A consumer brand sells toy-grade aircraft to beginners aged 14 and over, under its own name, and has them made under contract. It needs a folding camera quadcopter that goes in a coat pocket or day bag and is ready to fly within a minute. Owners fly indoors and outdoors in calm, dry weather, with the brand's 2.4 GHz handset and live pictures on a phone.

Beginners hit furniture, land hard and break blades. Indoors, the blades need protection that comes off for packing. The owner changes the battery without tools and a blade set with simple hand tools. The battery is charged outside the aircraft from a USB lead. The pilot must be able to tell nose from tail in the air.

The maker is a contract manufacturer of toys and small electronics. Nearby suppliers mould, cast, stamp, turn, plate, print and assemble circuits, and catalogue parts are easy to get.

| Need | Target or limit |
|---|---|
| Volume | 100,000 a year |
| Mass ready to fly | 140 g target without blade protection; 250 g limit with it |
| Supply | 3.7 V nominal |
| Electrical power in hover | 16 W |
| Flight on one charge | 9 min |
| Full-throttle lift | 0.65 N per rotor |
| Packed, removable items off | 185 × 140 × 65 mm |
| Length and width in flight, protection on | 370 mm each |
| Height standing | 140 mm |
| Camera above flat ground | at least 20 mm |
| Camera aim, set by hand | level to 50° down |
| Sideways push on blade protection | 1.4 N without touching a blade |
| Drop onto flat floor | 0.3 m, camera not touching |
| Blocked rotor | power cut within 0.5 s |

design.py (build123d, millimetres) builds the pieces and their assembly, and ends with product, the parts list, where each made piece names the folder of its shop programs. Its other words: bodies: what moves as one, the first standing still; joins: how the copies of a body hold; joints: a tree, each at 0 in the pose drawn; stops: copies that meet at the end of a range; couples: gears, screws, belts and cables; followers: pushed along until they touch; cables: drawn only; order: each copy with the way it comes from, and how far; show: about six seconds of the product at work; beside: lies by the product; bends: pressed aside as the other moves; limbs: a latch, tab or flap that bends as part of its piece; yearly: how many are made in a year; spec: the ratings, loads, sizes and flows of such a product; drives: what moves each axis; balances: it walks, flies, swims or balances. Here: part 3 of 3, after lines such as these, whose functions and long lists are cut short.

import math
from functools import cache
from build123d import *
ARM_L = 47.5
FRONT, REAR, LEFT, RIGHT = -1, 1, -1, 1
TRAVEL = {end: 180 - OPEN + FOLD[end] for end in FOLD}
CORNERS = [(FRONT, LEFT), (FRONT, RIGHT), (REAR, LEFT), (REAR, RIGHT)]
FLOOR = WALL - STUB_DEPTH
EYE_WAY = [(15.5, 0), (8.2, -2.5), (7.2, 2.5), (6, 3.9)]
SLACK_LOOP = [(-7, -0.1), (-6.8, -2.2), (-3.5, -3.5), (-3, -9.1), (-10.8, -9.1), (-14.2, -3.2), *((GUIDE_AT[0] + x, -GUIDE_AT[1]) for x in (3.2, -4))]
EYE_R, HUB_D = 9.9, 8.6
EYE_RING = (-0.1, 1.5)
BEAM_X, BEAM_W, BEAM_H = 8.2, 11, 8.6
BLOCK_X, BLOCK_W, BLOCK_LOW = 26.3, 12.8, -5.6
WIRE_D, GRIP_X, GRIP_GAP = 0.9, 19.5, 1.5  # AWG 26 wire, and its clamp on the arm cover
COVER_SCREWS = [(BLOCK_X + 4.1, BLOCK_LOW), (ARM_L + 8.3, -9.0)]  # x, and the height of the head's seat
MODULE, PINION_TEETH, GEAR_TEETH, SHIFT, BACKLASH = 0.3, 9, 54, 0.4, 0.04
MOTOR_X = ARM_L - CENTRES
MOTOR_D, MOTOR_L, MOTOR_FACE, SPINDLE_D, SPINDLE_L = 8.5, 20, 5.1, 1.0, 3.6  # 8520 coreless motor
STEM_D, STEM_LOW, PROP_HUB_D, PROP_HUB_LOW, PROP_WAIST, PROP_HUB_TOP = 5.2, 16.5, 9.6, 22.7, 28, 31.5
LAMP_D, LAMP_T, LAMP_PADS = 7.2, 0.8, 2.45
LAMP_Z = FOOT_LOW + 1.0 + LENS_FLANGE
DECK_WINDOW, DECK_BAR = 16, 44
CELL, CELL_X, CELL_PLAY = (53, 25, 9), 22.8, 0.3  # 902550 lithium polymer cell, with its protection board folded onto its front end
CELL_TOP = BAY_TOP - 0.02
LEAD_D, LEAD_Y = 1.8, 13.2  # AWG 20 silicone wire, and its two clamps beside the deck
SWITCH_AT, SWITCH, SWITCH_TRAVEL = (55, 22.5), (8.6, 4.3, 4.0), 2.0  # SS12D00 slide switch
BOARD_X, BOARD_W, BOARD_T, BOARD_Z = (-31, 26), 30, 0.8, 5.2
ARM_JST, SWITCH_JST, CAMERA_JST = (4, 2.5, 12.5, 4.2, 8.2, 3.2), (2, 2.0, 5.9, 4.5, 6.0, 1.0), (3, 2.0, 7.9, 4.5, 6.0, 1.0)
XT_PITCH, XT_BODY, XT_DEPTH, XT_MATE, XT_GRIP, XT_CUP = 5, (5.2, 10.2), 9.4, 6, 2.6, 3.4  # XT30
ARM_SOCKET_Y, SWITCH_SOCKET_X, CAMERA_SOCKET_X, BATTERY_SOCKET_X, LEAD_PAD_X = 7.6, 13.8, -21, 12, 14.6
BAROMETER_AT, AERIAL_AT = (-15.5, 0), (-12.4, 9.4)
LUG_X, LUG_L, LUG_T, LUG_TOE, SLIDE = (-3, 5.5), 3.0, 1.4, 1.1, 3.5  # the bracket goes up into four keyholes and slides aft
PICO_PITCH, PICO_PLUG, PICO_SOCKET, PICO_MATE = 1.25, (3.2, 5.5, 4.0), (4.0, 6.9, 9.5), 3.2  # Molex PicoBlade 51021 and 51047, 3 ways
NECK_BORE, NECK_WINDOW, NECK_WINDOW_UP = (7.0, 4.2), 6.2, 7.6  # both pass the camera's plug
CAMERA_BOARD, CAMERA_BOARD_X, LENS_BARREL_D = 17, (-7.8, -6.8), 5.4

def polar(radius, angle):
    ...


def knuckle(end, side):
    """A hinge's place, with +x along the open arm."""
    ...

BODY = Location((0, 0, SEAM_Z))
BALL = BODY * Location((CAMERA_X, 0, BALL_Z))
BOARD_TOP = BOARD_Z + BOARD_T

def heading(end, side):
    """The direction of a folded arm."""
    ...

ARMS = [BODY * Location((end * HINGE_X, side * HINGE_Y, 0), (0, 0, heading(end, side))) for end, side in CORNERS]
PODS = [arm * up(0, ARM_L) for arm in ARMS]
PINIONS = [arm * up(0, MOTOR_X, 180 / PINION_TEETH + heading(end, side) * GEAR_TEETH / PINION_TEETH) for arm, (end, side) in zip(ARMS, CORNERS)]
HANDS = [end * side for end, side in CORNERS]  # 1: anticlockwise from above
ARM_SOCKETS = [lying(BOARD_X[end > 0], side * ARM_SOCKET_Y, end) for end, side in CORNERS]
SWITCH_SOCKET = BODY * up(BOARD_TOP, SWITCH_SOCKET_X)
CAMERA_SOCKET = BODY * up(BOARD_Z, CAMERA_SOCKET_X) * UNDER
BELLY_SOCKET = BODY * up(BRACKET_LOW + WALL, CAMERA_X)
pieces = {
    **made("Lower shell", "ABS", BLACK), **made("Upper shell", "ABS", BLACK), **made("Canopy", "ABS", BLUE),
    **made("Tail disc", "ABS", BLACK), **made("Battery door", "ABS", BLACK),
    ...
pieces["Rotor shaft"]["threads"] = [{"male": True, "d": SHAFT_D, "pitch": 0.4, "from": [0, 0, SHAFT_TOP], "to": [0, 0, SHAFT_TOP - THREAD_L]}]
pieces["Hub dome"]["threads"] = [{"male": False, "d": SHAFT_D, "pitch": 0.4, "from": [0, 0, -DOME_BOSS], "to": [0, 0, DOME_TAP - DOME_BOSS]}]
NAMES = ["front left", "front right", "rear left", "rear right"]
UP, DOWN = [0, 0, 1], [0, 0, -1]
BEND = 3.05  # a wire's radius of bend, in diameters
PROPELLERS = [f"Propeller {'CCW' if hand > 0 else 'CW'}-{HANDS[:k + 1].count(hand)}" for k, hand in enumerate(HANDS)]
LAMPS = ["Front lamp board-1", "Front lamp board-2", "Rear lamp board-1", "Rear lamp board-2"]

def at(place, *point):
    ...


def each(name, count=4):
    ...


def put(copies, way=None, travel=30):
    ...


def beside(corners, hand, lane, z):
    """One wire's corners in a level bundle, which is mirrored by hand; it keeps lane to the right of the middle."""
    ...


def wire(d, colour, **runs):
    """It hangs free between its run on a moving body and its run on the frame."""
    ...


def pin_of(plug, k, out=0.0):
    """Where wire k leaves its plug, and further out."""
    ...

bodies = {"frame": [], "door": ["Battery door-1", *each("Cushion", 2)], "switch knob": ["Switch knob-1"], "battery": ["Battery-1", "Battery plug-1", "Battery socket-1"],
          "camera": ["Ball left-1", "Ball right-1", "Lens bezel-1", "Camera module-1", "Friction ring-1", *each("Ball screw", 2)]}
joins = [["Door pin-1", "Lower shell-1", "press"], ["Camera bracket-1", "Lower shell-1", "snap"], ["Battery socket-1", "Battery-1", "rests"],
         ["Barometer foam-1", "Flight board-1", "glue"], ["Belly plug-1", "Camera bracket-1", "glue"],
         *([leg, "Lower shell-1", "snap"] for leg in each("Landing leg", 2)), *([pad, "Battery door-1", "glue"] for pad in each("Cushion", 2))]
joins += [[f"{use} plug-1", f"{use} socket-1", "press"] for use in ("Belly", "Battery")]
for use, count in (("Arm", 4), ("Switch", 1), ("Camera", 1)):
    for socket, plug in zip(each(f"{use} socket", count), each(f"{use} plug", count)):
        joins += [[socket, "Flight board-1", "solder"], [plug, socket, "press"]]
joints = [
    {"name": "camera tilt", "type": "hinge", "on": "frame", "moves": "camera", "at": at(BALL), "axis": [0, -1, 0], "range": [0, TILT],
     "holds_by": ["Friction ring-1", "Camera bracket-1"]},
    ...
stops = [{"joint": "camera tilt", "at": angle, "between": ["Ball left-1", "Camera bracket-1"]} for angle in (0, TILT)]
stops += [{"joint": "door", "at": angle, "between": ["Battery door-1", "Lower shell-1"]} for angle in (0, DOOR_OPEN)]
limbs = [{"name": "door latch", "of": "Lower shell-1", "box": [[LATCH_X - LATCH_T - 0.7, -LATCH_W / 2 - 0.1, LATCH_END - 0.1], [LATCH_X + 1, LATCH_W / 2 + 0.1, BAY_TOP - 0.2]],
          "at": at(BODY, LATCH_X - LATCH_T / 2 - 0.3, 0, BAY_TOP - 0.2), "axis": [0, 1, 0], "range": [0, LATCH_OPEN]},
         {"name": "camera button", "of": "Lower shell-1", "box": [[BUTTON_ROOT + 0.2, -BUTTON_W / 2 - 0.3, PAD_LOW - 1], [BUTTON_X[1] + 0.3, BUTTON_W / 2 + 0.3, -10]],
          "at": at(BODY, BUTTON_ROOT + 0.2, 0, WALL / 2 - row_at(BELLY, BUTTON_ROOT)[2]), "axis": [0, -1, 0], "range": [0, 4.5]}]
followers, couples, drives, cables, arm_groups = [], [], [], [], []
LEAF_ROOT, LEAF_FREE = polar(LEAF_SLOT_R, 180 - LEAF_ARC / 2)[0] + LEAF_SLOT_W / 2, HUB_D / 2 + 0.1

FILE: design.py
for k, ((end, side), name, hand) in enumerate(zip(CORNERS, NAMES, HANDS)):
    one = lambda piece: f"{piece}-{k + 1}"
    screws, cap_screws = (each(f"{use} screw", 8)[2 * k:2 * k + 2] for use in ("Cover", "Cap"))
    bodies[f"{name} arm"] = [*map(one, ("Arm", "Arm cover", "Pod cap", "Gear carrier", "Upper bush", "Lower bush", "Lamp lens", "Motor")), LAMPS[k], *screws, *cap_screws]
    bodies[f"{name} rotor"] = [*map(one, ("Rotor shaft", "Main gear", "Thrust washer", "Shaft clip", "Propeller nut", "Hub dome")), PROPELLERS[k]]
    bodies[f"{name} motor"] = [one("Motor spindle"), one("Pinion")]
    joins += [[one(a), one(b), how] for a, b, how in (
        ("Upper bush", "Gear carrier", "press"), ("Lower bush", "Gear carrier", "press"), ("Motor", "Gear carrier", "press"), ("Pinion", "Motor spindle", "press"),
        ("Main gear", "Rotor shaft", "press"), ("Shaft clip", "Rotor shaft", "snap"), ("Lamp lens", "Arm cover", "glue"))]
    joins.append([LAMPS[k], one("Lamp lens"), "glue"])
    joints += [
        {"name": f"{name} fold", "type": "hinge", "on": "frame", "moves": f"{name} arm", "at": at(ARMS[k]), "axis": [0, 0, -hand], "range": [0, TRAVEL[end]],
         "holds_by": [f"{name} detent", "Upper shell-1"]},
        {"name": f"{name} rotor", "type": "hinge", "on": f"{name} arm", "moves": f"{name} rotor", "at": at(PODS[k]), "axis": [0, 0, hand],
         "after": {f"{n} fold": TRAVEL[e] for (e, s), n in zip(CORNERS[::-1], NAMES[::-1]) if s == side}},
        {"name": f"{name} motor", "type": "hinge", "on": f"{name} arm", "moves": f"{name} motor", "at": at(PINIONS[k]), "axis": [0, 0, hand]},
    ]
    if end == FRONT:  # it opens after the rear arm, with the rear propeller turned out of its way
        joints[-3]["after"] = {f"{NAMES[k + 2]} fold": TRAVEL[REAR], f"{NAMES[k + 2]} rotor": 60}
    stops += [{"joint": f"{name} fold", "at": angle, "between": [one("Arm"), "Lower shell-1"]} for angle in (0, TRAVEL[end])]
    limbs.append({"name": f"{name} detent", "of": one("Arm"), "box": [[-EYE_R - 0.1, -EYE_R, EYE_RING[0] - 0.1], [-LEAF_FREE, EYE_R, BEAM_H / 2]],
                  "at": at(ARMS[k], LEAF_ROOT, 0, sum(EYE_RING) / 2), "axis": [*polar(1, heading(end, side) - 90), 0], "range": [0, 6]})
    followers.append({"joint": f"{name} detent", "between": [f"{name} detent", "Upper shell-1"], "toward": -1})
    if end == REAR:  # without power the rotor freewheels, and the front propeller nudges it back as the rear arm opens
        followers.append({"joint": f"{name} rotor", "between": [PROPELLERS[k], PROPELLERS[k - 2]], "pushed": True})
    couples.append({"follows": f"{name} motor", "drive": f"{name} rotor", "ratio": -GEAR_TEETH / PINION_TEETH, "between": [one("Pinion"), one("Main gear")]})
    drives.append({"joint": f"{name} rotor", "by": [one("Motor"), one("Motor spindle")], "rated": 0.0055, "peak": 0.0075, "speed": 30500})
    arm_groups.append({"group": f"{name} arm", "steps": [
        put(one("Arm")),
        {"group": f"{name} drive", "steps": [put(one("Gear carrier")), put(one("Upper bush"), UP, 6), put(one("Lower bush"), DOWN, 8),
                                             put([one("Motor"), one("Motor spindle")], DOWN, 15), put(one("Pinion"), UP, 6),
                                             put(one("Rotor shaft"), UP, 20), put(one("Thrust washer"), DOWN, 14),
                                             put(one("Shaft clip"), [*polar(1, heading(end, side) + 45), 0], 8)]},
        put(f"@{name} drive", DOWN, 46), put(one("Main gear"), UP, 32),
        {"group": f"{name} cover", "steps": [put(one("Arm cover")), put(one("Lamp lens"), UP, 16), put(LAMPS[k], UP, 14)]},
        put(f"@{name} cover", DOWN, 14), put(screws, DOWN, 16), put(one("Pod cap"), UP, 35), put(cap_screws, UP, 14)]})

    # motor and lamp: beside the motor, through the cover's clamp, round the hub in the eye's lower slot, and with a loop of slack to the shell's clamp
    for pin, (use, way, colour) in enumerate((("motor", 1, "red" if hand > 0 else "white"), ("lamp", 1, "orange"), ("lamp", -1, "grey"), ("motor", -1, "blue" if hand > 0 else "black"))):
        lane, row = way * WIRE_D / 2, 0 if use == "motor" else WIRE_D
        z, low, tail = -2.7 + row, -4 + row, MOTOR_FACE - MOTOR_L - WIRE_D / 2
        start = {"motor": [(MOTOR_X + 1.6, way * 1.9, tail), (ARM_L - 3.4, way * 1.9, tail - 0.2), (ARM_L - 3.4, way * 2.2, -8.4), (MOTOR_X + 4.4, way * 4.8, low)],
                 "lamp": [(ARM_L, way * LAMP_PADS, LAMP_Z + LAMP_T), (ARM_L, way * LAMP_PADS, -11.5), (ARM_L - 2.2, way * 4.2, -7), (MOTOR_X + 5.2, way * 4.8, low)]}[use]
        along = [(MOTOR_X - 2.6, way * 4.8, low), (COVER_SCREWS[0][0], way * 2.55, z), (BLOCK_X + 1, way * 2.3, z), *beside([(GRIP_X + 3, 0), *EYE_WAY], hand, lane, z)]
        loop = beside(SLACK_LOOP, hand, lane, z)
        cables.append(wire(WIRE_D, colour, **{f"{name} arm": [(ARMS[k], start + along)]},
                           frame=[(BODY * knuckle(end, side), loop), (ARM_SOCKETS[k], [pin_of(ARM_JST, pin, 11), pin_of(ARM_JST, pin)])]))

# Supply: one cell, 3.7 V (4.2 V full), 22 A at 25C; 5 A in hover and 10.4 A at most, through the XT30 plug to the flight board's inner planes.
# Motors: 1.2 A each in hover and 2.2 A at full throttle, switched to ground by Q1 to Q4, through pins 1 and 4 of the 3 A arm plugs.
# A blocked motor would take 9 A. The controller reads a shunt under each switch, shortens the pulses to hold 2.5 A, and stops all four after 0.3 s there.
# Switched rail: 3.7 V, 0.35 A, from the slide switch; it feeds the lamps (pins 2 and 3, switched by Q5), the camera and the regulator.
# Logic: 3.0 V, 40 mA, for controller, motion sensor, barometer and radio. With the switch off, resistors hold all gates low and the motors stop.
for pin, (side, colour) in enumerate(((RIGHT, "red"), (LEFT, "black"))):
    # the XT30 pair lies on the cell and drops out with it; on its loop it then hangs 25 mm clear of the belly, where two hands part it
    y, z, bend = side * XT_PITCH / 2, CELL_TOP + XT_BODY[0] / 2, BEND * LEAD_D + 0.05
    x, nose = BATTERY_SOCKET_X - XT_DEPTH - XT_GRIP - XT_CUP, CELL_X - CELL[0] / 2
    way = [(x, y, z), (nose - bend, y, z), (nose - bend, y, z - 2 * bend), (nose, y, z - 2 * bend)]
    cables.append(wire(LEAD_D, colour, battery=[(BODY, way)]))
    x, tail, high = DECK_BAR + bend, BATTERY_SOCKET_X + XT_CUP, BOARD_Z - LEAD_D / 2
    way = [(DECK_BAR - 3, y, z), (x, y, z), (x, side * LEAD_Y, high), (LEAD_PAD_X, side * LEAD_Y, high)]
    cables.append(wire(LEAD_D, colour, battery=[(BODY, [(tail, y, z), (tail + 2, y, z)])], frame=[(BODY, way)]))
    x, (_, y, high) = SWITCH_AT[0] - 2 * pin, pin_of(SWITCH_JST, pin, BOARD_TOP + 2.4)
    way = [(x, SWITCH_AT[1], FLOOR + SWITCH[2] + 2.5), (x, SWITCH_AT[1], 6), (x, 6 + pin, 6), (43, y, 6), (BOARD_X[1] + 3, y, high)]
    cables.append(wire(0.7, colour, frame=[(BODY, way), (SWITCH_SOCKET, [pin_of(SWITCH_JST, pin, 2.4), pin_of(SWITCH_JST, pin)])]))
for pin, colour in enumerate(("red", "yellow", "black")):
    # a loop in the nose lets the belly socket come 40 mm out of the pad with the camera, to be pulled off there
    x, y, wide = 0.8 * (1 - pin), PICO_PITCH * (1 - pin), -pin_of(CAMERA_JST, pin)[1]
    way = [(-50, y, -9.4), (-50, y, -5.1), (CAMERA_SOCKET_X, wide, -5.1)]
    top = PICO_PLUG[2] - PICO_MATE + PICO_SOCKET[2]
    cables.append(wire(0.6, colour, frame=[(BELLY_SOCKET, [(0, y, top), (0, y, top + 2.1)]), (BODY, way), (CAMERA_SOCKET, [pin_of(CAMERA_JST, pin)])]))
    # from the plug, whose glue takes any pull, down the neck and loosely round the pivot, which leaves slack for the tilt
    far = 7.7 - x
    cables.append(wire(0.6, colour, frame=[(BELLY_SOCKET, [(0, y, 0), (0, y, -2)]), (BALL, [(x, 0, 13), (x, 0, NECK_WINDOW_UP), (x, 4.2, NECK_WINDOW_UP)])],
                       camera=[(BALL, [(8.5, far, -1), (7, far, -4.2), (0.5, far, -5.6), (-3, far, -6.4), (CAMERA_BOARD_X[1], far, -6.4)])]))
cables.append(wire(0.6, "white", frame=[(BODY, [(*AERIAL_AT, BOARD_TOP), (*AERIAL_AT, 13), (AERIAL_AT[0] + 25, AERIAL_AT[1], 13)])]))  # the radio's aerial

BESIDE = [*each("Rotor guard"), *each("Long guard bar", 2), *each("Short guard bar", 2)]
order = [
    *arm_groups,
    {"group": "board", "steps": [put("Flight board-1"), put([*each("Arm socket"), "Switch socket-1", "Barometer foam-1"], UP, 8), put("Camera socket-1", DOWN, 8),
                                 put("Camera plug-1", DOWN, 8)]},
    {"group": "pack", "steps": [put("Battery-1"), put("Battery socket-1", UP, 8), put("Battery plug-1", [-1, 0, 0], 10)]},
    {"group": "door", "steps": [put("Battery door-1"), put(each("Cushion", 2), UP, 6)]},
    {"group": "lid", "steps": [put("Upper shell-1"), put("Canopy-1", UP, 12), put("Tail disc-1", UP, 16), put([*each("Canopy screw", 2), "Disc screw-1"], DOWN, 24)]},
    {"group": "camera", "steps": [put("Ball left-1"), put("Camera bracket-1", [0, 1, 0], 20), put("Friction ring-1", [0, 1, 0], 12),
                                  {"group": "eye", "steps": [put("Lens bezel-1"), put("Camera module-1", [1, 0, 0], 12)]}, put("@eye", [0, 1, 0], 20),
                                  put("Ball right-1", [0, 1, 0], 15), put(each("Ball screw", 2), [0, 1, 0], 24),
                                  put("Belly plug-1", UP, 8), put("Belly socket-1", UP, 8)]},
    put("Lower shell-1"), put(["Switch-1", "Switch knob-1"], UP, 16), put(each("Damper"), UP, 6), put("@board", UP, 12), put(each("Board screw"), UP, 14),
    put("Switch plug-1", UP, 8),
    *(step for k, ((end, _), name) in enumerate(zip(CORNERS, NAMES)) for step in (put(f"@{name} arm", UP, 30), put(f"Arm plug-{k + 1}", [end, 0, 0], 8))),
    put("@lid", UP, 38), put(each("Hinge screw"), UP, 30), put(each("Shell screw", 2), DOWN, 26),
    {"put": ["@camera"], "path": [[-SLIDE, 0, 0], [0, 0, -14]]},
    put("@pack", DOWN, 24), put("@door", DOWN, 16), put("Door pin-1", [0, -1, 0], 36),
    put(PROPELLERS[2:], UP, 22), put(PROPELLERS[:2], UP, 22), put(each("Propeller nut"), UP, 10), put(each("Hub dome"), UP, 8),
    put(each("Landing leg", 2), DOWN, 12), *(put(piece, UP, 20) for piece in BESIDE),
]

REARS, FRONTS = NAMES[2:], NAMES[:2]
product = {
    "name": "Folding camera quadcopter",
    "yearly": 100000,
    "pieces": pieces, "bodies": bodies, "joins": joins, "joints": joints, "stops": stops, "couples": couples,
    "limbs": limbs, "followers": followers, "drives": drives, "cables": cables, "order": order,
    "balances": True, "beside": BESIDE, "bends": [[pad, "Battery-1"] for pad in each("Cushion", 2)],
    "show": [
        {"move": {**{f"{n} fold": TRAVEL[REAR] for n in REARS}, **{f"{n} rotor": TRAVEL[REAR] for n in REARS}}, "seconds": 1.2},
        {"move": {f"{n} rotor": 60 for n in REARS}, "seconds": 0.3},
        {"move": {f"{n} fold": TRAVEL[FRONT] for n in FRONTS}, "seconds": 1.2},
        {"move": {"camera tilt": 45, "power": SWITCH_TRAVEL}, "seconds": 0.7},
        {"light": True, "seconds": 0.3},
        {"move": {f"{n} rotor": 2160 for n in NAMES}, "seconds": 3, "steady": True},
    ],
    "spec": {"grams": 140, "volts": 3.7, "watts": 16, "run_hours": 0.15,
             "loads": [{"on": prop, "newtons": 0.65, "way": UP, "at": at(pod, 0, 0, PROP_WAIST)} for prop, pod in zip(PROPELLERS, PODS)]},  # full thrust
}
